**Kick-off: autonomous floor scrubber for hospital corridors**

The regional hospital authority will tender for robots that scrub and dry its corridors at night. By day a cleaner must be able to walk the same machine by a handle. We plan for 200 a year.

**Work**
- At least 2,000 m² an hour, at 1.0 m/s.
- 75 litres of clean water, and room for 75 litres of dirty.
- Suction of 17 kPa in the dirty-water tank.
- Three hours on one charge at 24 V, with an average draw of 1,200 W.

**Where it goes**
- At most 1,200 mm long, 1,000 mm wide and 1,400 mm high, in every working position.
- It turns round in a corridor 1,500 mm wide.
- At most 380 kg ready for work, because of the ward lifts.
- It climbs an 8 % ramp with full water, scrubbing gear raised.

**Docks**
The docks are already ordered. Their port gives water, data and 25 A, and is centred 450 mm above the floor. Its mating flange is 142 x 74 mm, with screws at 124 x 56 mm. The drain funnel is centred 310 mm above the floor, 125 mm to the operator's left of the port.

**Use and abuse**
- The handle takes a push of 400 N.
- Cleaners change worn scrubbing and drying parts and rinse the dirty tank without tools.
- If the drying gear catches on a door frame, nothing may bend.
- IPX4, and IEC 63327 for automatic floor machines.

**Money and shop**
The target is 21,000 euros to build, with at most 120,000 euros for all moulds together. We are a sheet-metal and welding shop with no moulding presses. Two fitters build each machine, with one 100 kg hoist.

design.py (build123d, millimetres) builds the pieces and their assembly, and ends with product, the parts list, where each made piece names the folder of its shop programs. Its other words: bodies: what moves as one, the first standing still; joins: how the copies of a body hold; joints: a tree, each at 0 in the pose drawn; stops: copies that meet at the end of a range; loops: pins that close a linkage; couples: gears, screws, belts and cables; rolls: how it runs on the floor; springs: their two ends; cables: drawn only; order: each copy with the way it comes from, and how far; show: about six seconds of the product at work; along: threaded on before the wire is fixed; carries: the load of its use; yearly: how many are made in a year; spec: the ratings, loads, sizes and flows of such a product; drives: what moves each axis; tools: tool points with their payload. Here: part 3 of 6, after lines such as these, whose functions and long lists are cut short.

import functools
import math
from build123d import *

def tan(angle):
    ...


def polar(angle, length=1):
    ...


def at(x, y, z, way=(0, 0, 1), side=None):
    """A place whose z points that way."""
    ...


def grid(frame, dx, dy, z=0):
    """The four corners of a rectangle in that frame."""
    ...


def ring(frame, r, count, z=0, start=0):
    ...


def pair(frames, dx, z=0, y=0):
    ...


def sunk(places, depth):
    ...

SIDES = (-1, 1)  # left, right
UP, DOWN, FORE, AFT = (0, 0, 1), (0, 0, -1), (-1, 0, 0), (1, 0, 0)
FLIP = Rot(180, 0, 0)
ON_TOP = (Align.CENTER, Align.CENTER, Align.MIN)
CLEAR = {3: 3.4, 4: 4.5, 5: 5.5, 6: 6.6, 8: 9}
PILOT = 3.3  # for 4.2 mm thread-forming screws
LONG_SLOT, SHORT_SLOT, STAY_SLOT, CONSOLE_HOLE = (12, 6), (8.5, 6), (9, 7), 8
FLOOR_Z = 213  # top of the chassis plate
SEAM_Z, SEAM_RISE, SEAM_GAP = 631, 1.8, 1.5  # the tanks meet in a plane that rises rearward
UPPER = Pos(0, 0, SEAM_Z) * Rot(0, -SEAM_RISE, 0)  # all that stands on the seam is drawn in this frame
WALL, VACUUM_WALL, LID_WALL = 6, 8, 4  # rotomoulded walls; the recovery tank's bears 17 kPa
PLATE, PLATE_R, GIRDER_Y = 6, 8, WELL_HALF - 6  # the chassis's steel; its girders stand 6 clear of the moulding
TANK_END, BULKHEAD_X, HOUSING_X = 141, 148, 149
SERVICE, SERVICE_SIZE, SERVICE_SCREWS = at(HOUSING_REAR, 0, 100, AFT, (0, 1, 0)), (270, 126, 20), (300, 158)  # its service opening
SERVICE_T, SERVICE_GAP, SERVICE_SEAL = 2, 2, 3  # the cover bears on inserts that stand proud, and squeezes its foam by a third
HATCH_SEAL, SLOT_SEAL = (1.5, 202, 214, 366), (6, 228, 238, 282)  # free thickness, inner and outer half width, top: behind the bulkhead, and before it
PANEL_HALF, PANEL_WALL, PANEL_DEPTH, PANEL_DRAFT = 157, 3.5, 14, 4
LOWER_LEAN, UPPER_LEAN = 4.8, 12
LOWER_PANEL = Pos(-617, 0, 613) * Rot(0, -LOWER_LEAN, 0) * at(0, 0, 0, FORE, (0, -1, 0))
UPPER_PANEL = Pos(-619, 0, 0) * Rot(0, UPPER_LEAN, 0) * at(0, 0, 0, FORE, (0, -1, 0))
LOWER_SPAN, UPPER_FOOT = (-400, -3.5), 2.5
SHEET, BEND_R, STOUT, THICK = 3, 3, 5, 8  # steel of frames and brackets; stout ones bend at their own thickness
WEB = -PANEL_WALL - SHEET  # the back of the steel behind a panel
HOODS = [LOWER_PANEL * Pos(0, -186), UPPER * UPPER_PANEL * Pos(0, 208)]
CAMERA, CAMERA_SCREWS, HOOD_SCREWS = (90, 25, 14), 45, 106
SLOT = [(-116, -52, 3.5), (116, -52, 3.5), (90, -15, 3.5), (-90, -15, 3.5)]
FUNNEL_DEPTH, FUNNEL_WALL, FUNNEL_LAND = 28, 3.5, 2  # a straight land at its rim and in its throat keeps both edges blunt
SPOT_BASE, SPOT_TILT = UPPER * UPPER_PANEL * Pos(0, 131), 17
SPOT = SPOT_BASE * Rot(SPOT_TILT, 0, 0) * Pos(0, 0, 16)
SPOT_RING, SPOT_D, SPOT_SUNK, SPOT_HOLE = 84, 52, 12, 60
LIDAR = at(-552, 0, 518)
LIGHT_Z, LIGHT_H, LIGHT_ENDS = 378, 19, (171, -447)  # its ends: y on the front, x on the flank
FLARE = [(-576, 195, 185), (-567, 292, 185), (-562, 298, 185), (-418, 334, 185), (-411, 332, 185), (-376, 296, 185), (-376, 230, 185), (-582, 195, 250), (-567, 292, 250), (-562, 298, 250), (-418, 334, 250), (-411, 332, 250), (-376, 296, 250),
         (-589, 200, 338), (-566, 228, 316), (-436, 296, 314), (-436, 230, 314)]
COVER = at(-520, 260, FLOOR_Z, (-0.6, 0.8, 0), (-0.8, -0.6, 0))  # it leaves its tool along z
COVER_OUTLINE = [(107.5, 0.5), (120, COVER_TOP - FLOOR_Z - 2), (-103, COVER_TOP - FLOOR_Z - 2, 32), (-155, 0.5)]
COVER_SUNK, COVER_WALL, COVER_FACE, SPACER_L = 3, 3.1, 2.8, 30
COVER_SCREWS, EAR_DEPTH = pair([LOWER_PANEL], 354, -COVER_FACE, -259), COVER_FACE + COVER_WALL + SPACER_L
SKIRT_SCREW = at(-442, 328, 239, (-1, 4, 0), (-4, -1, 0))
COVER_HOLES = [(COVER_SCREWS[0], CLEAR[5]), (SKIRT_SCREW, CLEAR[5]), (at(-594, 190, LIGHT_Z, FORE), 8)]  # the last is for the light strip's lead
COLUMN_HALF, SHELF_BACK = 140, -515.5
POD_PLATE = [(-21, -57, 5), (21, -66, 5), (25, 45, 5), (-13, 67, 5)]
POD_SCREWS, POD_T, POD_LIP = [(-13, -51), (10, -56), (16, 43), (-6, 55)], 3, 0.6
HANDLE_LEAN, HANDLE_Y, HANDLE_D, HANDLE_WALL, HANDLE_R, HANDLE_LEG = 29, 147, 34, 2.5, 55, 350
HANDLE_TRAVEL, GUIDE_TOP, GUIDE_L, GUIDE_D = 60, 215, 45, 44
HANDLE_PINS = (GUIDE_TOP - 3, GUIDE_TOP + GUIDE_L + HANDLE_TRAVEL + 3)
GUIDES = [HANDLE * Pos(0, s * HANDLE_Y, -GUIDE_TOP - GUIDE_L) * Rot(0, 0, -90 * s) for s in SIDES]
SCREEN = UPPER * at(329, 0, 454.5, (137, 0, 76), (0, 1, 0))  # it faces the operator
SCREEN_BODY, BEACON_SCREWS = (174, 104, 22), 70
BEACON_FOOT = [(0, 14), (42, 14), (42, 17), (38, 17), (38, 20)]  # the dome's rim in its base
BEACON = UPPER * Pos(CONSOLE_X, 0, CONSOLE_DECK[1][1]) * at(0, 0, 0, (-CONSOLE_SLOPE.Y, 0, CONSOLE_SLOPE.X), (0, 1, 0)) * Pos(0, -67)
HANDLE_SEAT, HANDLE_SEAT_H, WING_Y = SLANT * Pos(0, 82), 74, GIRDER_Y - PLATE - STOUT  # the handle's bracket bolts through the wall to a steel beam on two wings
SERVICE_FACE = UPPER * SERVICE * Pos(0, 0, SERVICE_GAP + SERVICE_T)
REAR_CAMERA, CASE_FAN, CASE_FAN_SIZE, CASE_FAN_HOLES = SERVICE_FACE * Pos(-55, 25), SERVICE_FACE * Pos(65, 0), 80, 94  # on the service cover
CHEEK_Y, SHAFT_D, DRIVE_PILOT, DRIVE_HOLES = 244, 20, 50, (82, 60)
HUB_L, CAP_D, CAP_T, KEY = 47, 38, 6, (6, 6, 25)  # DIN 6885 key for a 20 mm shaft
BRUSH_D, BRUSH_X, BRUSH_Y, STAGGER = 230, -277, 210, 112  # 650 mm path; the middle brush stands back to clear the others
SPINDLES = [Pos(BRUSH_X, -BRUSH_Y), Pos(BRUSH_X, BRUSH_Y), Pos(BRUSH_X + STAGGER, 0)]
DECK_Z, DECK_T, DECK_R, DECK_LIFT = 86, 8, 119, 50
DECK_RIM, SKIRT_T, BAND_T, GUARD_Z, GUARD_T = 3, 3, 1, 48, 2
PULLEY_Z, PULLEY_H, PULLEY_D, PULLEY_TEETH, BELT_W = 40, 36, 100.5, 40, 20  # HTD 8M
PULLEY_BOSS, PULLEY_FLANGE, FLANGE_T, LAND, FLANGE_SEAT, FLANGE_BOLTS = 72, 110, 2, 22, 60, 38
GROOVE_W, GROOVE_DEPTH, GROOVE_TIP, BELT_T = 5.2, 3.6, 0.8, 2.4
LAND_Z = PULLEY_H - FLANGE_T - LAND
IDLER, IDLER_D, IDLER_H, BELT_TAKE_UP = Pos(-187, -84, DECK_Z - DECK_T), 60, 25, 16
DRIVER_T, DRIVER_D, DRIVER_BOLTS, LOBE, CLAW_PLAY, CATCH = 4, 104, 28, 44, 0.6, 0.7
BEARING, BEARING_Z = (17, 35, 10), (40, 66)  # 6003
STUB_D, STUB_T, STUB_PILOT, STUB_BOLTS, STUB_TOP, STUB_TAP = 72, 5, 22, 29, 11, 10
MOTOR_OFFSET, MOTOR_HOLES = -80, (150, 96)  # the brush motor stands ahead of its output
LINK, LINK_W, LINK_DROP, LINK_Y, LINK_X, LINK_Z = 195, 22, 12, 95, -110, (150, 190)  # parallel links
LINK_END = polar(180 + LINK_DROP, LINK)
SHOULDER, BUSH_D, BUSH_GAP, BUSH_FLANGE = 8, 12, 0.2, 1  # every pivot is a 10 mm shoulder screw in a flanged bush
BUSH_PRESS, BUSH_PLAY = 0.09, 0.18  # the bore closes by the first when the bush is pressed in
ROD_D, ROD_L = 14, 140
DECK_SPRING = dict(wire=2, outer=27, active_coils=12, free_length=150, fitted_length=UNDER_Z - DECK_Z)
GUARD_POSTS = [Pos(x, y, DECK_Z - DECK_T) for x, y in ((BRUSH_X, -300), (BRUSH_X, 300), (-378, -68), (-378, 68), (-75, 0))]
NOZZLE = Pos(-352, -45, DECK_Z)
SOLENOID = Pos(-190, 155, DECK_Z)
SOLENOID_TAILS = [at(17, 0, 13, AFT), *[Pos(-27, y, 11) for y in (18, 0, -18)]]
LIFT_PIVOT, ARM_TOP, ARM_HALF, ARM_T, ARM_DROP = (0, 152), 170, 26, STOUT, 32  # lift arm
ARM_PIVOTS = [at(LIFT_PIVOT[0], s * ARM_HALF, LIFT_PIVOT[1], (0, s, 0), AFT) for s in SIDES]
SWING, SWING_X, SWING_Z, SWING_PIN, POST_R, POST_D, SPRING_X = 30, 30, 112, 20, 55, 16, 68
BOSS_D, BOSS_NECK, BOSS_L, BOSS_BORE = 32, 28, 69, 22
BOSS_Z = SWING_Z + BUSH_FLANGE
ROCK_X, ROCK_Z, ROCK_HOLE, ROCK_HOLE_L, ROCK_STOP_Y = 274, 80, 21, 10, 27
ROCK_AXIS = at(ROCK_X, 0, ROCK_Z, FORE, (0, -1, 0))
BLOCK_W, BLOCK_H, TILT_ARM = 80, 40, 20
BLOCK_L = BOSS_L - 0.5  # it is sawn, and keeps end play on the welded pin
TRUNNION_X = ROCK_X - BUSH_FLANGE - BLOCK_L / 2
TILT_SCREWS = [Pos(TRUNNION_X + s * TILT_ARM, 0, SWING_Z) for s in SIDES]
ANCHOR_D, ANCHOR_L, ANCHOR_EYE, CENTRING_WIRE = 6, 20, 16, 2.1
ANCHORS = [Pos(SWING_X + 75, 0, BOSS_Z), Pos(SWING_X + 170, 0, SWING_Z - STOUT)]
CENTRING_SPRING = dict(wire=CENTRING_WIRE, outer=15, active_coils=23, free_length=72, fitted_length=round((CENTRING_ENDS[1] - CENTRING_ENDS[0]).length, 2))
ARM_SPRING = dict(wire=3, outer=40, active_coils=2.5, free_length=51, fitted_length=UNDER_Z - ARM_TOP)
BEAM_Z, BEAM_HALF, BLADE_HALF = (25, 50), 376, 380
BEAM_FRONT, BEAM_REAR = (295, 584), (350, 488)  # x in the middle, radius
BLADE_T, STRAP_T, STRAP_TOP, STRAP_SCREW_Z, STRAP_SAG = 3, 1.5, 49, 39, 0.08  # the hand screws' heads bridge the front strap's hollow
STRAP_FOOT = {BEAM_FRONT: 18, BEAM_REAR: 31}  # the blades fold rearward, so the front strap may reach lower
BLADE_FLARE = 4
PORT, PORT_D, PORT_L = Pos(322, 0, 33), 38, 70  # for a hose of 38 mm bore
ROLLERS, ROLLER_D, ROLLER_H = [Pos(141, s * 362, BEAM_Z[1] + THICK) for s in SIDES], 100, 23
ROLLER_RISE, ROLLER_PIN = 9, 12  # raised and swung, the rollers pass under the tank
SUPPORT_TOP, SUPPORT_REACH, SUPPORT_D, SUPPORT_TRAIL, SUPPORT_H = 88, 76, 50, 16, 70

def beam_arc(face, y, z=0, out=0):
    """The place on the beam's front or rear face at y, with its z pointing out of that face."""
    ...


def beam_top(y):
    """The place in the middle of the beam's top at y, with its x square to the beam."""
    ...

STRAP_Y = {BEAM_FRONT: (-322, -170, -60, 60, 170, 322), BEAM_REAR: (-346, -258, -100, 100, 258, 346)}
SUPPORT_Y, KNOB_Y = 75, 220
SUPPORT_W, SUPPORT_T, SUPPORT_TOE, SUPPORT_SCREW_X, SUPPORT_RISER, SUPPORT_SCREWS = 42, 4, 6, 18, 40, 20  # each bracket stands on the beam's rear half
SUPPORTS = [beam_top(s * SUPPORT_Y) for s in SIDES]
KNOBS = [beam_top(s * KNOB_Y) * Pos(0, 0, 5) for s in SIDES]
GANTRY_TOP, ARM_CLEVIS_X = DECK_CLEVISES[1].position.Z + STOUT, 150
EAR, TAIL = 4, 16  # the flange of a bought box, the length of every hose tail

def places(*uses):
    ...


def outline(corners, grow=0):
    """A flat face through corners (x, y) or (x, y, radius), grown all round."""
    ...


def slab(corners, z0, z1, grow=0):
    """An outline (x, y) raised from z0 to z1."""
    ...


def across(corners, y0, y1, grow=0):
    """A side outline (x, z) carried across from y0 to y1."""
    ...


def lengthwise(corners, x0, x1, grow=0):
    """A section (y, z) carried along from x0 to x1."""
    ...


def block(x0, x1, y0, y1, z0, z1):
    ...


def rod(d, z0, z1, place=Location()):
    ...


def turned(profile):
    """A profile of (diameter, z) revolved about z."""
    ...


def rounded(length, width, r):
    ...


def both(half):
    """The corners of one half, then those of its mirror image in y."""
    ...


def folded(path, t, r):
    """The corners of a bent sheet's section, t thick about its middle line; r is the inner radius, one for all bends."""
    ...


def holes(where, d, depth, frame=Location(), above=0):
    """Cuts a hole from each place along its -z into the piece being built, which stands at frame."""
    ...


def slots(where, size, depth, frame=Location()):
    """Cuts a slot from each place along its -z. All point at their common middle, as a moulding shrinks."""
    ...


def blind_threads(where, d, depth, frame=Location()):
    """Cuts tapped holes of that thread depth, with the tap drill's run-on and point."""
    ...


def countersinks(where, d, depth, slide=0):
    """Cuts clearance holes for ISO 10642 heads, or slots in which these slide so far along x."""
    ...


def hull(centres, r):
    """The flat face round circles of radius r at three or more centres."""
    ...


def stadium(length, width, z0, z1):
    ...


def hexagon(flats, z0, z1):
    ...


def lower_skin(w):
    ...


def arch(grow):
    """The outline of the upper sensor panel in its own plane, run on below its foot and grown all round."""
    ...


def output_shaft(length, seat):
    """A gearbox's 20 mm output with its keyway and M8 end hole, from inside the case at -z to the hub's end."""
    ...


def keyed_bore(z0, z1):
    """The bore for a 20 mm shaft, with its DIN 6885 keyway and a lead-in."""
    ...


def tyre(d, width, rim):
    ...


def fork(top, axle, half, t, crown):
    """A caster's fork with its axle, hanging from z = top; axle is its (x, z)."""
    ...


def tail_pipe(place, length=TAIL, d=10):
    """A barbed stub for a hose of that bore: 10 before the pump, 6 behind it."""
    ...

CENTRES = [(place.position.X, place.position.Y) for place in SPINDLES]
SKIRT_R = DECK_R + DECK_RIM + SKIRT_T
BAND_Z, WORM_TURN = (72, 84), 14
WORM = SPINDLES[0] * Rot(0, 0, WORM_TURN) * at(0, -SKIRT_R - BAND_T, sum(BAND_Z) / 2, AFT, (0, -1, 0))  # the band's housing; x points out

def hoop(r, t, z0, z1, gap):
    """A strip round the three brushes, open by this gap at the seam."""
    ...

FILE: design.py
def make_skirt():
    return hoop(DECK_R + DECK_RIM, SKIRT_T, 8, BAND_Z[1], 1)


def make_skirt_band():
    """The worm in its housing draws it tight."""
    with BuildPart() as band:
        add(hoop(SKIRT_R, BAND_T, *BAND_Z, 0))
        add(WORM * slab([(-0.5, -7.5), (10, -7.5, 5), (10, 7.5, 5), (-0.5, 7.5)], -10, 10))
        add([WORM * Pos(5, 0) * shape for shape in (rod(5, 10, 14), hexagon(7, 14, 19))])
    return band.part


def make_belt_guard():
    """Keeps the splash of the brushes off the belt"""
    with BuildPart() as guard:
        extrude(Pos(0, 0, GUARD_Z) * hull(CENTRES, DECK_R - 1), -GUARD_T)
        add([rod(d, 0, DECK_Z, Pos(place.position.X, place.position.Y)) for d, where in ((PULLEY_BOSS + 3, SPINDLES), (12, [NOZZLE]), (CLEAR[5], GUARD_POSTS)) for place in where], mode=Mode.SUBTRACT)
    return guard.part


def make_spacer():
    with BuildPart() as spacer:
        add(hexagon(8, -SPACER_L, 0))
        add(rod(5, 0, 8))
        holes([Pos(0, 0, -SPACER_L) * FLIP], 5, 9)
    return spacer.part


def make_brush_case():
    """Gearbox and motor, drawn about the output on the deck's top"""
    with BuildPart() as case:
        add(slab([(MOTOR_OFFSET - 56, -58, 25), (56, -58, 12), (56, 58, 12), (MOTOR_OFFSET - 56, 58, 25)], 0, 16))
        add(stadium(-MOTOR_OFFSET + 100, 84, 16, 58).moved(Pos(MOTOR_OFFSET / 2, 0)))
        add(Pos(MOTOR_OFFSET, 0) * turned([(0, 50), (110, 50), (110, 225), (104, 228), (104, 250, 8), (0, 250)]))
        add(rod(DRIVE_PILOT, -DECK_T + 1, 0))
        add(block(MOTOR_OFFSET - 14, MOTOR_OFFSET + 14, 50, 68, 190, 220))  # socket
        holes([Pos(0, 0, -DECK_T) * FLIP], 28.2, DECK_T)
        holes([FLIP], SHAFT_D + 0.1, 30.2)
        holes(grid(Pos(-30, 0) * FLIP, *MOTOR_HOLES), 8, 15)
    return case.part


def make_brush_shaft():
    return output_shaft(PULLEY_H, DECK_Z - PULLEY_Z - PULLEY_H)


def pulley_blank(flanged):
    """The turned outside of a pulley. The outer two guide the belt between two flanges; the driving one has none, so that the belt slides on."""
    top = LAND_Z + LAND
    flange = [(PULLEY_BOSS, LAND_Z - FLANGE_T), (PULLEY_FLANGE, LAND_Z - FLANGE_T), (PULLEY_FLANGE, LAND_Z)] if flanged else [(PULLEY_BOSS, LAND_Z)]
    crown = [(PULLEY_D, top), (FLANGE_SEAT, top), (FLANGE_SEAT, PULLEY_H)] if flanged else [(PULLEY_D, PULLEY_H)]
    return turned([(0, 0), (PULLEY_BOSS - 1, 0), (PULLEY_BOSS, 0.5), *flange, (PULLEY_D, LAND_Z), *crown, (0, PULLEY_H)])


def pulley_gaps():
    """What the HTD 8M grooves take from the rim; the teeth's tips are rounded."""
    with BuildSketch() as teeth:
        Circle(PULLEY_D / 2)
        with PolarLocations(PULLEY_D / 2 - GROOVE_DEPTH + GROOVE_W / 2 + 1, PULLEY_TEETH):
            SlotCenterToCenter(2, GROOVE_W, mode=Mode.SUBTRACT)
        fillet([v for v in teeth.vertices() if abs(math.hypot(v.X, v.Y) - PULLEY_D / 2) < 1e-3], GROOVE_TIP)
    return Face(Wire.make_circle(PULLEY_FLANGE), [teeth.face().outer_wire()])


def toothed(turning, flanged):
    """A turned pulley with its grooves, the three holes for the brush driver and those for its upper flange."""
    with BuildPart() as pulley:
        add(turning)
        add(Solid.extrude(Pos(0, 0, LAND_Z) * pulley_gaps(), (0, 0, PULLEY_H)), mode=Mode.SUBTRACT)
        blind_threads(ring(FLIP, DRIVER_BOLTS, 3), 5, 10)
        if flanged:
            blind_threads(flange_holes(), 3, 8)
    return pulley.part


def flange_holes():
    return ring(Location(), FLANGE_BOLTS, 3, LAND_Z + LAND, 60)


def flange_ring():
    with BuildPart() as flange:
        Cylinder(PULLEY_FLANGE / 2, FLANGE_T, align=ON_TOP)
        Hole(FLANGE_SEAT / 2 + 0.15)
    return flange.part


def make_pulley_flange():
    with BuildPart() as flange:
        add(flange_ring())
        countersinks(ring(Location(), FLANGE_BOLTS, 3, FLANGE_T, 60), 3, FLANGE_T)
    return flange.part


def idler_bore():
    """Two bearing seats, N7, with a shoulder between them."""
    d, width = BEARING[1] - 0.02, BEARING[2]
    return turned([(0, 0), (d + 1, 0), (d, 0.5), (d, width), (d - 4, width), (d - 4, PULLEY_H - width), (d, PULLEY_H - width), (d, PULLEY_H - 0.5), (d + 1, PULLEY_H), (0, PULLEY_H)])


def make_drive_pulley():
    return toothed(pulley_blank(False).cut(keyed_bore(0, PULLEY_H)), False)


def make_brush_pulley():
    return toothed(pulley_blank(True).cut(idler_bore()), True)


def belt_loop(out):
    """The face inside the belt, so far out from the pulleys' rims: round the three pulleys, and inside the tension roller."""
    rim = PULLEY_D / 2 + out
    wheels = [(Vector(*CENTRES[0]), rim), (Vector(IDLER.position.X, IDLER.position.Y), out - BELT_T - IDLER_D / 2), (Vector(*CENTRES[2]), rim), (Vector(*CENTRES[1]), rim)]
    spans = []
    for (a, ra), (b, rb) in zip(wheels, wheels[1:] + wheels[:1]):
        normal = (b - a).normalized().rotate(Axis.Z, -90 - math.degrees(math.asin((rb - ra) / (b - a).length)))
        spans.append((a + normal * ra, b + normal * rb))
    with BuildSketch() as face:
        with BuildLine():
            for (start, end), (onward, _) in zip(spans, spans[1:] + spans[:1]):
                TangentArc(end, onward, tangent=Line(start, end) % 1)
        make_face()
    return face.face()


def make_belt():
    """Its teeth lie in the pulleys' grooves"""
    foot = Pos(0, 0, PULLEY_Z + LAND_Z + (LAND - BELT_W) / 2)
    with BuildPart() as belt:
        add(Solid.extrude(foot * belt_loop(BELT_T), (0, 0, BELT_W)))
        add(Solid.extrude(foot * belt_loop(0), (0, 0, BELT_W)), mode=Mode.SUBTRACT)
    return belt.part


def make_idler_spindle():
    """Hangs under the deck; its screw is slackened and drawn up from above"""
    with BuildPart() as spindle:
        add(turned([(0, 0), (24, 0), (24, -1.8), (16, -1.8), (16, -IDLER_H - 2.2), (24, -IDLER_H - 2.2), (24, -IDLER_H - 3.5), (0, -IDLER_H - 3.5)]))
        holes([Location()], 8, 14)
    return spindle.part


def make_idler_roller():
    with BuildPart() as roller:
        add(turned([(16.2, -2), (IDLER_D, -2, 1), (IDLER_D, -2 - IDLER_H, 1), (16.2, -2 - IDLER_H)]))
    return roller.part


def stub_blank():
    """The fixed spindle of an outer brush as it is turned, drawn from the deck's top; the solution runs down its bore. The bearings slide on to its journal, g6, and the groove takes a DIN 6799 12 clip."""
    seat, groove, journal = PULLEY_Z + PULLEY_H - DECK_Z, PULLEY_Z - DECK_Z - 0.1, BEARING[0] - 0.01
    return turned([(6.8, STUB_TOP), (20, STUB_TOP), (22, STUB_TOP - 1), (22, STUB_T), (STUB_D - 2, STUB_T), (STUB_D, STUB_T - 1), (STUB_D, 0),
                   (STUB_PILOT, 0), (STUB_PILOT, seat), (journal, seat), (journal, groove), (12, groove), (12, groove - 1.35), (journal, groove - 1.35), (journal, groove - 4), (journal - 2, groove - 5), (6.8, groove - 5)])


def make_stub():
    with BuildPart() as stub:
        add(stub_blank())
        holes([Pos(0, 0, STUB_TOP)], 8, STUB_TAP)
        holes(ring(Location(), STUB_BOLTS, 4, STUB_T, 45), CLEAR[5], STUB_T)
    return stub.part


def make_feed_tail():
    with BuildPart() as fitting:
        add([turned([(4.2, -8), (8, -8), (8, 0), (12, 0), (12, 3), (4.2, 3)]), tail_pipe(Pos(0, 0, 3), 13, 6)])
    return fitting.part


def make_inner_ring():
    with BuildPart() as inner:
        add(turned([(BEARING[0], 0), (22.8, 0), (22.8, BEARING[2]), (BEARING[0], BEARING[2])]))
    return inner.part


def make_outer_ring():
    d, width = BEARING[1:]
    with BuildPart() as outer:
        add(turned([(23, 0.3), (29.5, 0.3), (29.5, 0), (d, 0), (d, width), (29.5, width), (29.5, width - 0.3), (23, width - 0.3)]))
    return outer.part


def sector(r0, r1, a0, a1, z0, z1):
    return Rot(0, 0, a0) * Solid.revolve(Plane.XZ * outline([(r0, z0), (r1, z0), (r1, z1), (r0, z1)]), a1 - a0, Axis.Z)


def make_brush_driver():
    """Its three lobes turn in under the brush's claws"""
    with BuildPart() as driver:
        Cylinder(PULLEY_BOSS / 2 + 3, DRIVER_T, align=ON_TOP)
        add([sector(30, DRIVER_D / 2, 120 * k - LOBE / 2, 120 * k + LOBE / 2, 0, DRIVER_T) for k in range(3)])
        fillet([e for e in driver.edges().filter_by(Axis.Z) if Vector(e.center().X, e.center().Y).length > DRIVER_D / 2 - 1 and abs(e.center().Y) > 1], 2)
        Hole(CAP_D / 2 + 1)
        with PolarLocations(DRIVER_BOLTS, 3):
            Hole(CLEAR[5] / 2)
    return driver.part


def make_brush():
    """Bristle ring, disc and bayonet. A sprung catch drops in behind each lobe and holds about 0.8 Nm in all; a jerk backward sheds the brush."""
    top, r, half = PULLEY_Z - DRIVER_T, DRIVER_D / 2, LOBE / 2
    with BuildPart() as brush:
        add(turned([(100, 0), (BRUSH_D, 0), (BRUSH_D - 22, 22), (BRUSH_D - 18, 22), (BRUSH_D - 18, top - 4, 2), (130, top - 2), (124, top), (72, top), (72, 22), (108, 22)]))
        claw = [sector(r + 0.3, r + 8, -half, half - 4, top, PULLEY_Z + 4), sector(r - 10, r + 8, -half, half - 4, PULLEY_Z + CLAW_PLAY, PULLEY_Z + 4), sector(r - 10, r + 8, -half - 8, -half, top, PULLEY_Z + 4)]
        catch = [sector(r + 0.3, r + 3.3, half - 2, half + 22, top + 0.5, PULLEY_Z + 0.5), sector(r + 0.3, r + 8, half + 22, half + 28, top, PULLEY_Z + 0.5),
                 rod(3, top + 0.5, PULLEY_Z + 0.5, Pos(polar(half + 0.2, r + 1.5 - CATCH)))]
        add([Rot(0, 0, 120 * k) * solid for k in range(3) for solid in claw + catch])
    return brush.part


def make_deck_bracket():
    """Takes the tips of two links; drawn from the foot of its outer face."""
    lower = LINK_Z[0] + LINK_END.Y - DECK_Z
    upper = lower + LINK_Z[1] - LINK_Z[0]
    with BuildPart() as bracket:
        add(lengthwise(folded([(-2.5, upper + 12), (-2.5, 2.5), (36, 2.5)], 5, 5), -22, 22))
        add(across([(-22, 0), (22, 0), (22, upper + 12, 12), (-22, upper + 12, 12)], -10, 40), mode=Mode.INTERSECT)
        holes([at(0, 0, z, (0, 1, 0)) for z in (lower, upper)], 8, 5)
        holes(pair([Location()], 24, 5, 25), CLEAR[6], 5)
    return bracket.part


def make_link():
    with BuildPart() as link:
        with BuildSketch():
            with Locations((LINK / 2, 0)):
                SlotCenterToCenter(LINK, LINK_W)
            with Locations((0, 0), (LINK, 0)):
                Circle(BUSH_D / 2, mode=Mode.SUBTRACT)
        extrude(amount=PLATE)
    return link.part


def flanged_bush(bore, outer, flange, length):
    with BuildPart() as bush:
        add(turned([(bore, 0), (flange, 0), (flange, BUSH_FLANGE), (outer, BUSH_FLANGE), (outer, length - 0.4), (outer - 0.6, length), (bore, length)]))
    return bush.part


def make_bush():
    return flanged_bush(10 + BUSH_PLAY, BUSH_D + BUSH_PRESS, 18, SHOULDER - 2 * BUSH_GAP)


def make_spring_rod():
    with BuildPart() as guide:
        add(turned([(0, 0), (ROD_D - 1, 0), (ROD_D, 0.5), (ROD_D, ROD_L - 2), (ROD_D - 4, ROD_L), (0, ROD_L)]))
        blind_threads([FLIP], 8, 15)
    return guide.part


def coil(wire, outer, fitted_length, **rest):
    with BuildPart() as spring:
        Cylinder(outer / 2, fitted_length, align=ON_TOP)
        Hole(outer / 2 - wire)
    return spring.part


def make_deck_spring():
    return coil(**DECK_SPRING)


def make_arm_spring():
    return coil(**ARM_SPRING)


def make_nozzle():
    """Wets the floor ahead of the middle brush."""
    with BuildPart() as nozzle:
        add(turned([(6, GUARD_Z - DECK_Z - 6), (8.5, GUARD_Z - DECK_Z - 6), (8.5, -DECK_T - 2), (10, -DECK_T - 2), (10, 0), (16, 0), (16, 5), (4.2, 5), (4.2, 0), (6, 0)]))
        add(tail_pipe(Pos(0, 0, 5), d=6))
    return nozzle.part


def make_solenoid():
    """One inlet, and an outlet for each brush"""
    with BuildPart() as valve:
        add(slab(rounded(24, 62, 5), 0, EAR))
        add(slab(rounded(34, 26, 4), 0, 20))
        add(block(-36, -16, -24, 24, 0, 11))
        add(rod(26, 20, 46))
        add([tail_pipe(place, d=6) for place in SOLENOID_TAILS])
        holes(places("solenoid"), CLEAR[5], EAR, SOLENOID)
    return valve.part


# ---------------------------------------------------------------- squeegee
def make_lift_arm():
    """A channel between the two drive motors"""
    y, z = ARM_HALF - ARM_T / 2, ARM_TOP - ARM_T / 2
    with BuildPart() as arm:
        add(lengthwise(folded([(-y, ARM_TOP - ARM_DROP), (-y, z), (y, z), (y, ARM_TOP - ARM_DROP)], ARM_T, ARM_T), -16, ARM_CLEVIS_X + 25))
        holes([Pos(SWING_X, 0, ARM_TOP)], BOSS_NECK, ARM_T)
        holes([Pos(SPRING_X, 0, ARM_TOP)], 12.2, ARM_T)
        holes(ARM_PIVOTS, 8, ARM_T)
        holes(places("arm clevis"), 5, SHEET + ARM_T)
    return arm.part


def make_swing_boss():
    """Welded into the lift arm"""
    step, neck = ARM_TOP - ARM_T - BOSS_Z, BOSS_NECK - 0.1
    with BuildPart() as boss:
        add(turned([(BOSS_BORE + 1, 0), (BOSS_D - 1, 0), (BOSS_D, 0.5), (BOSS_D, step), (neck, step), (neck, BOSS_L - 0.5), (neck - 1, BOSS_L), (BOSS_BORE + 1, BOSS_L), (BOSS_BORE, BOSS_L - 0.5), (BOSS_BORE, 0.5)]))
    return boss.part


def make_swing_stop():
    """Welded round the boss; the swing arm's post runs in its slot"""
    play = 0.4
    half = SWING - math.degrees(play / POST_R)
    with BuildPart() as stop:
        with BuildSketch():
            add(hull([(0, 0), *[tuple(polar(k * SWING, POST_R + 5 * (not k)))[:2] for k in (-1, 0, 1)]], BOSS_D / 2 + 8))
            Circle(BOSS_D / 2 + 0.1, mode=Mode.SUBTRACT)
            SlotArc(Edge.make_three_point_arc(*[polar(k * half, POST_R) for k in (-1, 0, 1)]), POST_D + 2 * play, mode=Mode.SUBTRACT)
            with Locations((ANCHORS[0].position.X - SWING_X, 0)):
                Circle(ANCHOR_D / 2, mode=Mode.SUBTRACT)
        extrude(amount=PLATE)
    return stop.part


def make_spring_guide():
    """Welded into the lift arm, inside its spring"""
    d = ARM_SPRING["outer"] - 2 * ARM_SPRING["wire"] - 2
    with BuildPart() as guide:
        add(turned([(0, -ARM_T), (12, -ARM_T), (12, 0), (d, 0), (d, 7), (d - 4, 9), (0, 9)]))
    return guide.part


def make_swing_bush():
    return flanged_bush(SWING_PIN + BUSH_PLAY, BOSS_BORE + BUSH_PRESS, BOSS_NECK, 17)


def make_swing_pin():
    """Its head is welded under the swing arm, or behind the carrier; the groove takes a DIN 6799 15 clip"""
    groove = BOSS_L + 2 * BUSH_FLANGE + 0.2
    with BuildPart() as pin:
        add(turned([(0, -STOUT - 5), (33, -STOUT - 5), (34, -STOUT - 4.5), (34, -STOUT), (SWING_PIN, -STOUT), (SWING_PIN, groove), (15, groove), (15, groove + 1.55), (SWING_PIN, groove + 1.55),
                    (SWING_PIN, groove + 4), (SWING_PIN - 2, groove + 5), (0, groove + 5)]))
    return pin.part


def make_stop_post():
    top = BUSH_FLANGE + PLATE + 2
    with BuildPart() as post:
        add(turned([(0, -STOUT), (12, -STOUT), (12, 0), (POST_D, 0), (POST_D, top - 1), (POST_D - 2, top), (0, top)]))
    return post.part


def make_swing_arm():
    """A channel, whose flanges hold the rock block"""
    y, z, start, end, low = (BLOCK_W + STOUT) / 2, SWING_Z - STOUT / 2, SWING_X + 18, ROCK_X - 6, ROCK_Z - 14
    flat = BLOCK_W / 2 - STOUT - 2
    with BuildPart() as arm:
        add(lengthwise(folded([(-y, low), (-y, z), (y, z), (y, low)], STOUT, STOUT), start, end))
        add(across([(start, SWING_Z), (start, ROCK_Z, 6), (TRUNNION_X - 40, low, 40), (end, low, 10), (end, SWING_Z)], -60, 60), mode=Mode.INTERSECT)
        add(slab(both([(SWING_X - 28, 18, 14), (SWING_X, flat, 20), (start, flat)]), SWING_Z - STOUT, SWING_Z))
        for d, where in ((SWING_PIN + 0.2, [Pos(SWING_X, 0, SWING_Z)]), (12.2, [Pos(SWING_X + POST_R, 0, SWING_Z)]), (ANCHOR_D, sunk(ANCHORS[1:], -STOUT)), (8, TILT_SCREWS), (8.2, places("trunnion"))):
            holes(where, d, STOUT)
    return arm.part


def block_threads():
    return [at(s * BLOCK_W / 2, 0, BLOCK_L / 2, (s, 0, 0)) for s in SIDES]


def make_rock_block():
    """Drawn along its bore; the carrier's post runs in the wide hole, which limits the rocking"""
    with BuildPart() as housing:
        Box(BLOCK_W, BLOCK_H, BLOCK_L, align=ON_TOP)
        Hole(BOSS_BORE / 2)
        add(Pos(ROCK_STOP_Y, 0) * turned([(0, 0), (ROCK_HOLE, 0), (ROCK_HOLE, ROCK_HOLE_L), (0, ROCK_HOLE_L + 0.3 * ROCK_HOLE)]), mode=Mode.SUBTRACT)
        blind_threads(block_threads(), 8, 14)
    return housing.part


def make_spring_anchor():
    with BuildPart() as anchor:
        Cylinder(ANCHOR_D / 2, ANCHOR_L, align=ON_TOP)
        add(rod(3, -ANCHOR_D, ANCHOR_D, at(0, 0, ANCHOR_EYE, (0, 1, 0))), mode=Mode.SUBTRACT)
    return anchor.part


def make_centring_spring():
    """Its hooks go through the anchors' eyes; it is drawn up to the anchors"""
    return coil(**CENTRING_SPRING)


def make_carrier():
    """The beam hangs under its two wings. The knobs' slots and the port's flared notch open straight rearward, so that a knock pulls the beam off"""
    top, front, back = BEAM_Z[1], ROCK_X + 14, SUPPORT_TOE - 2
    edge = [(*tuple((place * Pos(x, y)).position)[:2], r) for place, x, y, r in (
        (beam_top(KNOB_Y / 2 + 20), -19, 0, 150), (KNOBS[1], -17, 16, 12), (KNOBS[1], 17, 16, 12), (SUPPORTS[1], back, SUPPORT_W, 150), (SUPPORTS[1], back, -SUPPORT_W / 2 - 4, 5))]
    notch = [(BEAM_REAR[0], 46, 4), (BEAM_REAR[0], 32, 4), (PORT.position.X - PORT_D / 2 - 4, 18, 22)]  # the horns beside it bear on the beam's rear edge
    with BuildPart() as carrier:
        add(across(folded([(ROCK_X + 2.5, ROCK_Z + 21), (ROCK_X + 2.5, top + 2.5), (front, top + 2.5)], 5, 5), -42, 42))
        add(slab(both([(front, 42), *edge, *notch]), top, top + 5))
        add([Pos(knob.position) * Pos(20, 0) * stadium(40 + CLEAR[8], CLEAR[8], -5, 0) for knob in KNOBS], mode=Mode.SUBTRACT)
        holes([ROCK_AXIS], SWING_PIN + 0.2, STOUT)
        holes([ROCK_AXIS * Pos(ROCK_STOP_Y, 0)], 12.2, STOUT)
    return carrier.part


def beam_disc(face, out, z0, z1):
    x, r = face
    return rod(2 * (r + out), z0, z1, Pos(x - r, 0))


def make_beam():
    """The channel under it leads from both sides to the suction port."""
    with BuildPart() as beam:
        add(beam_disc(BEAM_REAR, 0, *BEAM_Z) & block(0, 400, -BEAM_HALF, BEAM_HALF, *BEAM_Z))
        add(beam_disc(BEAM_FRONT, 0, *BEAM_Z), mode=Mode.SUBTRACT)
        add(beam_channel(), mode=Mode.SUBTRACT)
        holes([PORT], PORT_D + 0.1, 0, above=BEAM_Z[1])
        blind_threads(sunk(places("front strap", "rear strap"), BLADE_T + STRAP_T), 5, 9)
        blind_threads(sunk(places("roller plate"), THICK) + sunk(places("support"), SUPPORT_T), 5, 9.5)
        holes(sunk(KNOBS, 5), 8, BEAM_Z[1] - BEAM_Z[0])
    return beam.part


def beam_channel():
    heights = (BEAM_Z[0], PORT.position.Z)
    room = (beam_disc(BEAM_REAR, -7, *heights) & block(0, 400, -280, 280, *heights)).cut(beam_disc(BEAM_FRONT, 7, *heights)).solid()
    return room.fillet(6, [e for e in room.edges().filter_by(Axis.Z) if abs(e.center().Y) > 1])


def bowed(face, out, t, half, z0, z1):
    """A strip that lies so far off a face of the beam."""
    (x, r), way = face, -1 if face == BEAM_FRONT else 1
    radii = sorted(r + way * d for d in (out, out + t))
    angle = math.degrees(math.asin(half / radii[1]))
    return Pos(x - r, 0) * sector(*radii, -angle, angle, z0, z1)


def blade(face, notches):
    with BuildPart() as rubber:
        add(bowed(face, 0, BLADE_T, BLADE_HALF, 0, STRAP_TOP))
        holes([beam_arc(face, y, STRAP_SCREW_Z) for y in STRAP_Y[face]], CLEAR[5], 1, above=BLADE_T + 1)
        if notches:
            add([beam_arc(face, y) * block(-1, BLADE_FLARE + 6, -2, 2, -1, BLADE_T + 1) for y in notches], mode=Mode.SUBTRACT)
    return rubber.part


def make_front_blade():
    """Its notches let the water in."""
    return blade(BEAM_FRONT, range(-300, 301, 100))


def make_rear_blade():
    return blade(BEAM_REAR, ())


def strap(face):
    with BuildPart() as steel:
        add(bowed(face, BLADE_T, STRAP_T, BEAM_HALF, STRAP_FOOT[face], STRAP_TOP))
        holes([beam_arc(face, y, STRAP_SCREW_Z, BLADE_T) for y in STRAP_Y[face]], CLEAR[5], 1, above=STRAP_T + 1)
    return steel.part


def make_front_strap():
    return strap(BEAM_FRONT)


def make_rear_strap():
    return strap(BEAM_REAR)


def make_suction_port():
    with BuildPart() as port:
        Cylinder(PORT_D / 2, PORT_L, align=ON_TOP)
        Hole(PORT_D / 2 - 2)
    return port.part


def make_roller_plate():
    """The right one; the left is the same, turned over."""
    screws = [(p.position.X, p.position.Y) for p in places("roller plate")[2:]]
    post = (ROLLERS[1].position.X, ROLLERS[1].position.Y)
    with BuildPart() as plate:
        with BuildSketch():
            add(hull([*screws, post], 12))
            with Locations(*screws):
                Circle(CLEAR[5] / 2, mode=Mode.SUBTRACT)
            with Locations(post):
                Circle(4, mode=Mode.SUBTRACT)
        extrude(amount=THICK / 2, both=True)
    return plate.part


def make_roller_post():
    top = ROLLER_RISE + ROLLER_H - 2.9
    with BuildPart() as post:
        add(turned([(8.5, 0), (19, 0), (20, 0.5), (20, ROLLER_RISE), (ROLLER_PIN, ROLLER_RISE), (ROLLER_PIN, top - 0.4), (ROLLER_PIN - 0.8, top), (8.5, top)]))
    return post.part


def make_wall_roller():
    bore = ROLLER_PIN + 0.2
    with BuildPart() as roller:
        add(turned([(bore, 0), (ROLLER_D, 0, 4), (ROLLER_D, ROLLER_H, 4), (18, ROLLER_H), (18, ROLLER_H - 3.2), (bore, ROLLER_H - 3.2)]))
    return roller.part

def make_support_bracket():
    """Screwed to the beam behind the carrier, so that the support wheels come off with the beam"""
    foot, top, end, half = SUPPORT_T / 2, SUPPORT_TOP - BEAM_Z[1] - SUPPORT_T / 2, SUPPORT_REACH + 14, SUPPORT_W / 2
    with BuildPart() as bracket:
        add(across(folded([(SUPPORT_TOE, foot), (SUPPORT_RISER, foot), (SUPPORT_RISER, top), (end, top)], SUPPORT_T, SUPPORT_T), -half, half))
        add(slab(both([(SUPPORT_TOE, half, 4), (end, half, 14)]), 0, 50), mode=Mode.INTERSECT)
        holes([Pos(SUPPORT_REACH, 0, top + foot)], CLEAR[8], SUPPORT_T)
        holes(places("support")[:2], CLEAR[5], SUPPORT_T, SUPPORTS[0])
    return bracket.part


def make_support_stem():
    with BuildPart() as stem:
        add(turned([(0, 28), (8, 28), (8, 0), (30, 0), (30, -5, 1), (8, -5), (8, -7.4), (13, -7.4), (13, -9), (0, -9)]))
    return stem.part


def make_support_fork():
    with BuildPart() as part:
        add(fork(-5.2, (SUPPORT_TRAIL, SUPPORT_D / 2 - SUPPORT_H), 9.2, 2, 34))
        holes([Location()], 8.2, 8)
    return part.part


def make_support_wheel():
    return tyre(SUPPORT_D, 18, 5.4)


def make_star_knob():
    """DIN 6336 with an M8 x 20 stud."""
    with BuildPart() as knob:
        add(turned([(0, -20), (7, -20), (8, -19.5), (8, 0), (18, 0), (18, 13), (40, 16), (40, 26, 3), (0, 27)]))
        with PolarLocations(24, 7):
            Hole(7)
    return knob.part


def make_hand_screw():
    """DIN 653, M5 x 12; its low head lets the support wheels swivel past"""
    with BuildPart() as screw:
        add(turned([(0, 4), (19, 4), (20, 3.5), (20, 0.5), (19, 0), *shank(5, 12)]))
        with PolarLocations(10.6, 20):
            Hole(1)
    return screw.part


# ---------------------------------------------------------------- sensor panels and corner covers
def panel_form(rim, w):
    """A formed panel's solid, w inside its face; rim gives its outline grown by so much."""
    draft = PANEL_DEPTH * tan(PANEL_DRAFT)
    rings = [Pos(0, 0, -w) * rim(-w - draft * (1 - w / PANEL_DEPTH)).outer_wire(), Pos(0, 0, -2 * PANEL_DEPTH) * rim(draft - w).outer_wire()]
    body = Solid.make_loft(rings, ruled=True)
    return body.fillet(PANEL_WALL + 4 - w, body.faces().sort_by(Axis.Z)[-1].edges())


def lower_rim(grow):
    return outline([(s * PANEL_HALF, y, 30) for s, y in ((-1, LOWER_SPAN[0] - 50), (1, LOWER_SPAN[0] - 50), (1, 50), (-1, 50))], grow)


def panel(rim, span, openings, screws, frame):
    with BuildPart() as shell:
        add(panel_form(rim, 0))
        add(panel_form(rim, PANEL_WALL), mode=Mode.SUBTRACT)
        add(block(-200, 200, *span, -PANEL_DEPTH, 0), mode=Mode.INTERSECT)
        add([Solid.extrude(Pos(0, 0, 1) * face, (0, 0, -6)) for face in openings], mode=Mode.SUBTRACT)
        holes(screws, CLEAR[5], 7, frame, 1)
    return shell.part


def camera_opening(hood, frame):
    return frame.inverse() * hood * outline(rounded(CAMERA[0] + 2, CAMERA[1] + 2, 12))


def lower_openings():
    return [outline(SLOT), camera_opening(HOODS[0], LOWER_PANEL)]


def upper_openings():
    frame = UPPER * UPPER_PANEL
    return [frame.inverse() * SPOT_BASE * Face(Wire.make_circle(SPOT_HOLE / 2)), camera_opening(HOODS[1], frame)]


def make_lower_panel():
    return panel(lower_rim, LOWER_SPAN, lower_openings(), places("lower panel", "lower hood"), LOWER_PANEL)


def make_upper_panel():
    return panel(arch, (UPPER_FOOT, 300), upper_openings(), places("upper hood", "bezel"), UPPER * UPPER_PANEL)


def panel_foot(frame, world, level, end, top, half):
    """The web behind a panel from top down, with its foot bent back along this level of the world."""
    web = [(world.inverse() * frame * Pos(0, y, WEB + SHEET / 2)).position for y in (top, top - 100)]
    way = (web[1] - web[0]).normalized()
    corner = web[0] + way * ((level - web[0].Z) / way.Z)
    return frame.inverse() * world * across(folded([(web[0].X, web[0].Z), (corner.X, level), (end, level)], SHEET, BEND_R), -half, half)


def make_sensor_column():
    """Stands behind the lower panel; its ears carry the corner covers"""
    x, z, back = COLUMN_HALF - SHEET / 2, WEB + SHEET / 2, -EAR_DEPTH - SHEET / 2
    ear_y, foot = (LOWER_PANEL.inverse() * COVER_SCREWS[0]).position.Y, LOWER_SPAN[0] + 16
    with BuildPart() as column:
        add(across(folded([(-x, 3 - EAR_DEPTH + BEND_R), (-x, z), (x, z), (x, 3 - EAR_DEPTH + BEND_R)], SHEET, BEND_R), foot, LOWER_SPAN[1]))
        add([across(folded([(s * x, -20), (s * x, back), (s * 190, back)], SHEET, BEND_R), ear_y - 18, ear_y + 18) for s in SIDES])
        add(panel_foot(LOWER_PANEL, Location(), FLOOR_Z + SHEET / 2, -530, foot, COLUMN_HALF - 15))
        add(slab([(-126, -57, 4), (126, -57, 4), (126, 10), (-126, 10)], -10, 0), mode=Mode.SUBTRACT)
        holes([HOODS[0]], 16, 8, LOWER_PANEL)
        for d, uses in ((CLEAR[5], ["lower panel"]), (4, ["funnel", "shelf"]), (CLEAR[6], ["column"]), (CLEAR[4], ["lower hood"]), (CLEAR[3], ["lower camera"])):
            holes(places(*uses), d, 10, LOWER_PANEL)
        holes(COVER_SCREWS, 5, EAR_DEPTH + SHEET, LOWER_PANEL)
    return column.part


def make_sensor_bracket():
    """Carries the upper panel on the recovery tank"""
    frame = UPPER * UPPER_PANEL
    with BuildPart() as bracket:
        add(panel_foot(frame, UPPER, SEAM_GAP - SHEET / 2, -516, 240, 112))
        add(slab([(-112, -40), (112, -40), (112, 60, 50), (66, 240, 12), (-66, 240, 12), (-112, 60, 50)], -120, 0), mode=Mode.INTERSECT)
        for where, d in (([SPOT_BASE], SPOT_HOLE), ([HOODS[1]], 16), (places("upper hood", "bezel"), CLEAR[4]), (places("upper camera"), CLEAR[3])):
            holes(where, d, 8, frame)
        slots(places("sensor bracket"), SHORT_SLOT, SHEET, frame)
    return bracket.part


def make_camera_hood():
    with BuildPart() as hood:
        ConvexPolyhedron([(s * x, y, z) for s in SIDES for x, y, z in ((73, 31, 0), (63, -27, 0), (61, 16, 20), (57, -21, 13.5))])
        fillet([edge for edge in hood.edges() if edge.center().Z > 1], 2)
        add(stadium(CAMERA[0] + 0.6, CAMERA[1] + 0.6, 0, CAMERA[2] - PANEL_WALL + 0.3), mode=Mode.SUBTRACT)
        add(stadium(CAMERA[0] - 4, CAMERA[1] - 3, 0, 30), mode=Mode.SUBTRACT)
        holes(pair([FLIP], HOOD_SCREWS), PILOT, 11)
    return hood.part


def make_camera():
    with BuildPart() as camera:
        add(stadium(*CAMERA[:2], 0, CAMERA[2]))
        holes(pair([FLIP], CAMERA_SCREWS), 3, 5)
    return camera.part


def make_spot_bezel():
    tilt = SPOT_BASE.inverse() * SPOT
    with BuildPart() as bezel:
        add(tilt * turned([(0, 0), (SPOT_RING, 0, 2), (SPOT_RING + 4, -40), (0, -40)]))
        add(tilt * ConvexPolyhedron([(s * x, y, z) for s in SIDES for x, y, z in ((9, 36, -1), (9, 43, -3), (12, 36, -36), (12, 42, -36))], mode=Mode.PRIVATE))
        split(bisect_by=Plane.XY, keep=Keep.TOP)
        add(tilt * turned([(0, 0), (SPOT_D - 2, 0), (SPOT_D - 2, -SPOT_SUNK), (SPOT_D + 0.3, -SPOT_SUNK), (SPOT_D + 0.3, -40), (0, -40)]), mode=Mode.SUBTRACT)
        holes(sunk(places("bezel"), -WEB), PILOT, 11, SPOT_BASE)
    return bezel.part


def make_blue_spot():
    with BuildPart() as lamp:
        add(turned([(0, 2), (SPOT_D - 6, 0), (SPOT_D, 0), (SPOT_D, -16), (SPOT_D - 8, -18), (SPOT_D - 10, -30, 2), (0, -30)]))
    return lamp.part


def make_slot_funnel():
    """The flared mouth of the lidar's slot."""
    throat = [(-58, -38, 3.5), (58, -38, 3.5), (46, -15, 3.5), (-46, -15, 3.5)]
    mouth, end = (SLOT, PANEL_WALL), (throat, FUNNEL_DEPTH + FUNNEL_LAND)
    outer, inner = (Solid.make_loft([Pos(0, 0, -depth) * outline(corners, grow).outer_wire() for corners, depth in (mouth, knee, end)], ruled=True)
                    for grow, knee in ((FUNNEL_WALL, (SLOT, PANEL_WALL + FUNNEL_LAND)), (0, (throat, FUNNEL_DEPTH))))
    with BuildPart() as funnel:
        add(outer)
        add(Pos(0, -59) * slab(rounded(186, 30, 6), WEB - SHEET, WEB))
        add(inner, mode=Mode.SUBTRACT)
        holes(places("funnel"), CLEAR[4], SHEET, LOWER_PANEL)
    return funnel.part


def make_lidar_shelf():
    """Its back wall keeps stray light from the lidar"""
    foot, level = (LOWER_PANEL * Pos(0, -132, WEB - SHEET / 2)).position, LIDAR.position.Z - SHEET / 2
    with BuildPart() as shelf:
        add(across(folded([(foot.X, foot.Z), (foot.X - (level - foot.Z) * tan(LOWER_LEAN), level), (SHELF_BACK, level), (SHELF_BACK, level + 22)], SHEET, BEND_R), -50, 50))
        add(Pos(0, 0, level + 54) * lengthwise(rounded(280, 64, 6), SHELF_BACK - SHEET / 2, SHELF_BACK + SHEET / 2))
        holes(places("shelf", "lidar"), CLEAR[4], SHEET)
        holes([LIDAR], 14, SHEET)
    return shelf.part


def make_lidar():
    with BuildPart() as lidar:
        add(slab(rounded(60, 60, 8), 0, 50))
        add(turned([(0, 50), (58, 50), (58, 56), (52, 58), (56, 80), (56, 84, 2), (0, 84)]))
        holes(pair([FLIP], 40), 4, 7)
    return lidar.part


def cover_body(w):
    """The right front corner w inside the cover's face, with the flare that leads out to the bumper."""
    flare = whole = ConvexPolyhedron(FLARE, mode=Mode.PRIVATE).solid()
    for face in whole.faces() if w else []:
        flare = flare.split(Plane(face).offset(-w), Keep.BOTTOM)
    return COVER.inverse() * (lower_skin(COVER_SUNK + w) & block(-700, -300, 100, 400, 150, 450)).fuse(flare).solid()


@functools.cache
def make_right_corner_cover():
    with BuildPart() as cover:
        add(cover_body(0))
        add(cover_body(COVER_WALL), mode=Mode.SUBTRACT)
        add(slab(COVER_OUTLINE, -80, 80), mode=Mode.INTERSECT)
        for place, d in COVER_HOLES:
            holes([place], d, COVER_WALL + 2, COVER, 2)
    return cover.part


def make_left_corner_cover():
    with BuildPart() as cover:
        add(make_right_corner_cover())
        mirror(about=Plane.YZ, mode=Mode.REPLACE)
    return cover.part


def make_cover_lug():
    """Stands on the chassis behind a corner cover's skirt; drawn about its screw"""
    foot = FLOOR_Z - SKIRT_SCREW.position.Z
    with BuildPart() as lug:
        with BuildSketch():
            add(outline([(-16, foot), (16, foot), (10, 8, 6), (-10, 8, 6)]))
            Circle(2.5, mode=Mode.SUBTRACT)
        extrude(amount=PLATE)
    return lug.part


@functools.cache
def make_right_light_strip():
    low, high, r = LIGHT_Z - LIGHT_H / 2, LIGHT_Z + LIGHT_H / 2, LIGHT_H / 2 - 0.5
    with BuildPart() as strip:
        add(across([(-700, low - 1), (LIGHT_ENDS[1] + 4, low - 1, r), (LIGHT_ENDS[1], high + 1, r), (-700, high + 1)], 0, 400))
        add(lengthwise([(LIGHT_ENDS[0], low, r), (400, low), (400, high), (LIGHT_ENDS[0], high, r)], -700, 0), mode=Mode.INTERSECT)
        add(lower_skin(0), mode=Mode.INTERSECT)
        add(lower_skin(COVER_SUNK), mode=Mode.SUBTRACT)
    return strip.part


def make_left_light_strip():
    with BuildPart() as strip:
        add(make_right_light_strip())
        mirror(about=Plane.XZ, mode=Mode.REPLACE)
    return strip.part


# ---------------------------------------------------------------- rear housing, console and handle
def make_pod_plate():
    with BuildPart() as plate:
        with BuildSketch():
            add(outline(POD_PLATE))
            SlotOverall(CAMERA[0] - 6, CAMERA[1] - 4, rotation=90, mode=Mode.SUBTRACT)
            with Locations(*POD_SCREWS):
                Circle(1.7, mode=Mode.SUBTRACT)
        extrude(amount=POD_T / 2, both=True)
    return plate.part


def make_screen():
    """8 inch, 172 x 108 active"""
    with BuildPart() as screen:
        add(slab(rounded(200, 132, 7), 0, EAR))
        add(slab(rounded(*SCREEN_BODY[:2], 4), -SCREEN_BODY[2], 0))
        add(slab(rounded(172, 108, 1), EAR - 0.5, EAR), mode=Mode.SUBTRACT)
        slots(places("screen"), SHORT_SLOT, EAR, SCREEN)
    return screen.part


def make_beacon_base():
    with BuildPart() as base:
        add(stadium(88, 50, 0, 20))
        fillet(base.edges().group_by(Axis.Z)[-1], 2)
        add([Pos(s * BEACON_SCREWS / 2, 0) * slab(rounded(14, 20, 4), 0, 26) for s in SIDES])
        add(lengthwise([(-25, 16), (25, 16), (25, 49, 19), (-25, 49, 19)], -3, 3).cut(lengthwise([(-23.4, 20), (23.4, 20), (23.4, 47, 17.4), (-23.4, 47, 17.4)], -3, 3)))  # the guard's bow
        add(turned([*BEACON_FOOT, (0, 20)]), mode=Mode.SUBTRACT)
        holes(places("beacon"), CLEAR[6], EAR, BEACON)
        holes(places("beacon"), 11, 0, BEACON, 26)
    return base.part


def make_beacon_dome():
    with BuildPart() as dome:
        add(turned([*BEACON_FOOT, (46, 20), (45, 45, 17), (0, 46)]))
    return dome.part


def make_stop_button():
    """For a 22 mm hole"""
    with BuildPart() as button:
        add(turned([(0, -40), (20, -40), (20, -18), (22, -18), (22, 0), (30, 0), (30, 10), (20, 10), (20, 17), (40, 18), (40, 25, 3), (0, 28)]))
    return button.part


def make_key_switch():
    """For a 22 mm hole"""
    with BuildPart() as switch:
        add(turned([(0, -40), (20, -40), (20, -18), (22, -18), (22, 0), (30, 0), (30, 7, 2), (0, 7)]))
        add(block(-1, 1, -5, 5, 1, 7), mode=Mode.SUBTRACT)
    return switch.part


def make_service_cover():
    """Carries the rear camera and the fan; behind it lie the board and the boxes"""
    with BuildPart() as cover:
        add(slab(rounded(SERVICE_SCREWS[0] + 18, SERVICE_SCREWS[1] + 18, 10), 0, SERVICE_T))
        frame = SERVICE_FACE * Pos(0, 0, -SERVICE_T)
        add(frame.inverse() * CASE_FAN * slab(rounded(CASE_FAN_SIZE + 1, CASE_FAN_SIZE + 1, 6), -SERVICE_T, 0), mode=Mode.SUBTRACT)
        slots(places("service"), SHORT_SLOT, SERVICE_T, frame)
        for d, where in ((CLEAR[5], places("case fan nut")), (CLEAR[3], places("rear camera")), (12, [REAR_CAMERA])):
            holes(where, d, SERVICE_T, frame)
    return cover.part


def make_case_fan():
    """Draws clean air in under its hood and through its filter; the air leaves down the well"""
    with BuildPart() as fan:
        add(slab(rounded(CASE_FAN_HOLES + 14, CASE_FAN_HOLES + 14, 6), 0, EAR))
        add(slab(rounded(CASE_FAN_SIZE, CASE_FAN_SIZE, 6), -25, 16))
        add(rod(CASE_FAN_SIZE - 6, -25, 13), mode=Mode.SUBTRACT)
        add(rod(30, -25, 14))
        add([block(x - 4, x + 4, -CASE_FAN_SIZE, -20, EAR + 1, 13) for x in range(-25, 26, 10)], mode=Mode.SUBTRACT)
        holes(places("case fan"), CLEAR[5], EAR, CASE_FAN)
    return fan.part


def arched_strip(size):
    """A foam strip that runs up one side of the bulkhead, across and down the other; it is drawn free."""
    t, inner, outer, top = size
    under = top - outer + inner
    with BuildPart() as strip:
        add(slab([(-outer, 13), (-inner, 13), (-inner, under, 20), (inner, under, 20), (inner, 13), (outer, 13), (outer, top, 20 + outer - inner), (-outer, top, 20 + outer - inner)], 0, t))
    return strip.part


def make_hatch_gasket():
    """Between bulkhead and housing; the screws' inserts stand proud, and leave it two thirds of its thickness"""
    return arched_strip(HATCH_SEAL)


def make_slot_seal():
    """Wipes the recovery tank's back, and sheds what drips from the lid to either side of the well"""
    return arched_strip(SLOT_SEAL)


def make_service_gasket():
    """Stuck to the cover, and drawn free"""
    with BuildPart() as gasket:
        add(slab(rounded(*SERVICE_SIZE), -SERVICE_SEAL, 0, 9))
        add(slab(rounded(*SERVICE_SIZE), -SERVICE_SEAL, 0, 1), mode=Mode.SUBTRACT)
    return gasket.part


def handle_path():
    with BuildLine() as line:
        FilletPolyline(*[(0, s * HANDLE_Y, z) for s, z in ((-1, -HANDLE_LEG), (-1, 0), (1, 0), (1, -HANDLE_LEG))], radius=HANDLE_R)
    return line.wire()


def make_handle():
    path = handle_path()
    with BuildPart() as handle:
        with BuildSketch(Plane(path @ 0, z_dir=UP)):
            Circle(HANDLE_D / 2)
            Circle(HANDLE_D / 2 - HANDLE_WALL, mode=Mode.SUBTRACT)
        sweep(path=path)
        holes([at(HANDLE_D, s * HANDLE_Y, -z, AFT) for s in SIDES for z in HANDLE_PINS], 6, 2 * HANDLE_D)
    return handle.part


def make_spring_pin():
    with BuildPart() as pin:
        add(turned([(3.6, -22), (5, -22), (6, -21), (6, 21), (5, 22), (3.6, 22)]))
    return pin.part


def make_tube_plug():
    bore = HANDLE_D - 2 * HANDLE_WALL + 0.08
    with BuildPart() as plug:
        add(turned([(0, -4), (HANDLE_D - 1, -4, 2), (HANDLE_D - 1, 0), (bore, 0), (bore, 8), (bore - 5, 8), (bore - 5, 0), (0, 0)]))
    return plug.part


def make_handle_guide():
    """A star knob in its side clamps the handle's leg"""
    bore = HANDLE_D + 0.5
    with BuildPart() as guide:
        add(turned([(bore + 1, 0), (GUIDE_D - 1, 0), (GUIDE_D, 0.5), (GUIDE_D, GUIDE_L - 0.5), (GUIDE_D - 1, GUIDE_L), (bore + 1, GUIDE_L), (bore, GUIDE_L - 0.5), (bore, 0.5)]))
        holes([at(GUIDE_D / 2, 0, GUIDE_L / 2, AFT)], 8, 8)
    return guide.part


def make_handle_bracket():
    """Drawn on its seat; the guides are welded to its cheeks, and the knobs' threads run through both"""
    x, half = HANDLE_Y - GUIDE_D / 2 - STOUT / 2, HANDLE_SEAT_H / 2
    with BuildPart() as bracket:
        add(across(folded([(-x, 120), (-x, STOUT / 2), (x, STOUT / 2), (x, 120)], STOUT, STOUT), -half, half))
        add(lengthwise([(-half, 0), (half, 0), (half, 20), (29, 101, 6), (-20, 108, 6), (-half, 20)], -200, 200), mode=Mode.INTERSECT)
        holes([guide * at(GUIDE_D / 2, 0, GUIDE_L / 2, FORE) for guide in GUIDES], 8, STOUT + 1, UPPER * HANDLE_SEAT, 1)
        holes(places("handle bracket"), CLEAR[6], STOUT, UPPER * HANDLE_SEAT)
    return bracket.part


def make_bulkhead():
    """Closes the rear housing, and carries it and the electronics"""
    half, top = 275, 390
    with BuildPart() as plate:
        add(lengthwise([(-half, 12, 5), (half, 12, 5), (half, top - 40, 20), (half - 50, top, 20), (50 - half, top, 20), (-half, top - 40, 20)], BULKHEAD_X - SHEET, BULKHEAD_X))
        slots(places("housing"), LONG_SLOT, SHEET, UPPER)
        for d, use in ((CLEAR[5], "plate box"), (4.2, "board")):
            holes(places(use), d, 15, UPPER)
    return plate.part


def make_handle_beam():
    """Lies behind the housing's leaning back"""
    with BuildPart() as beam:
        Box(2 * WING_Y, HANDLE_SEAT_H, THICK, align=ON_TOP)
        holes(sunk(places("handle bracket"), STOUT), 6, WALL + THICK, UPPER * HANDLE_SEAT * Pos(0, 0, -WALL - THICK))
    return beam.part
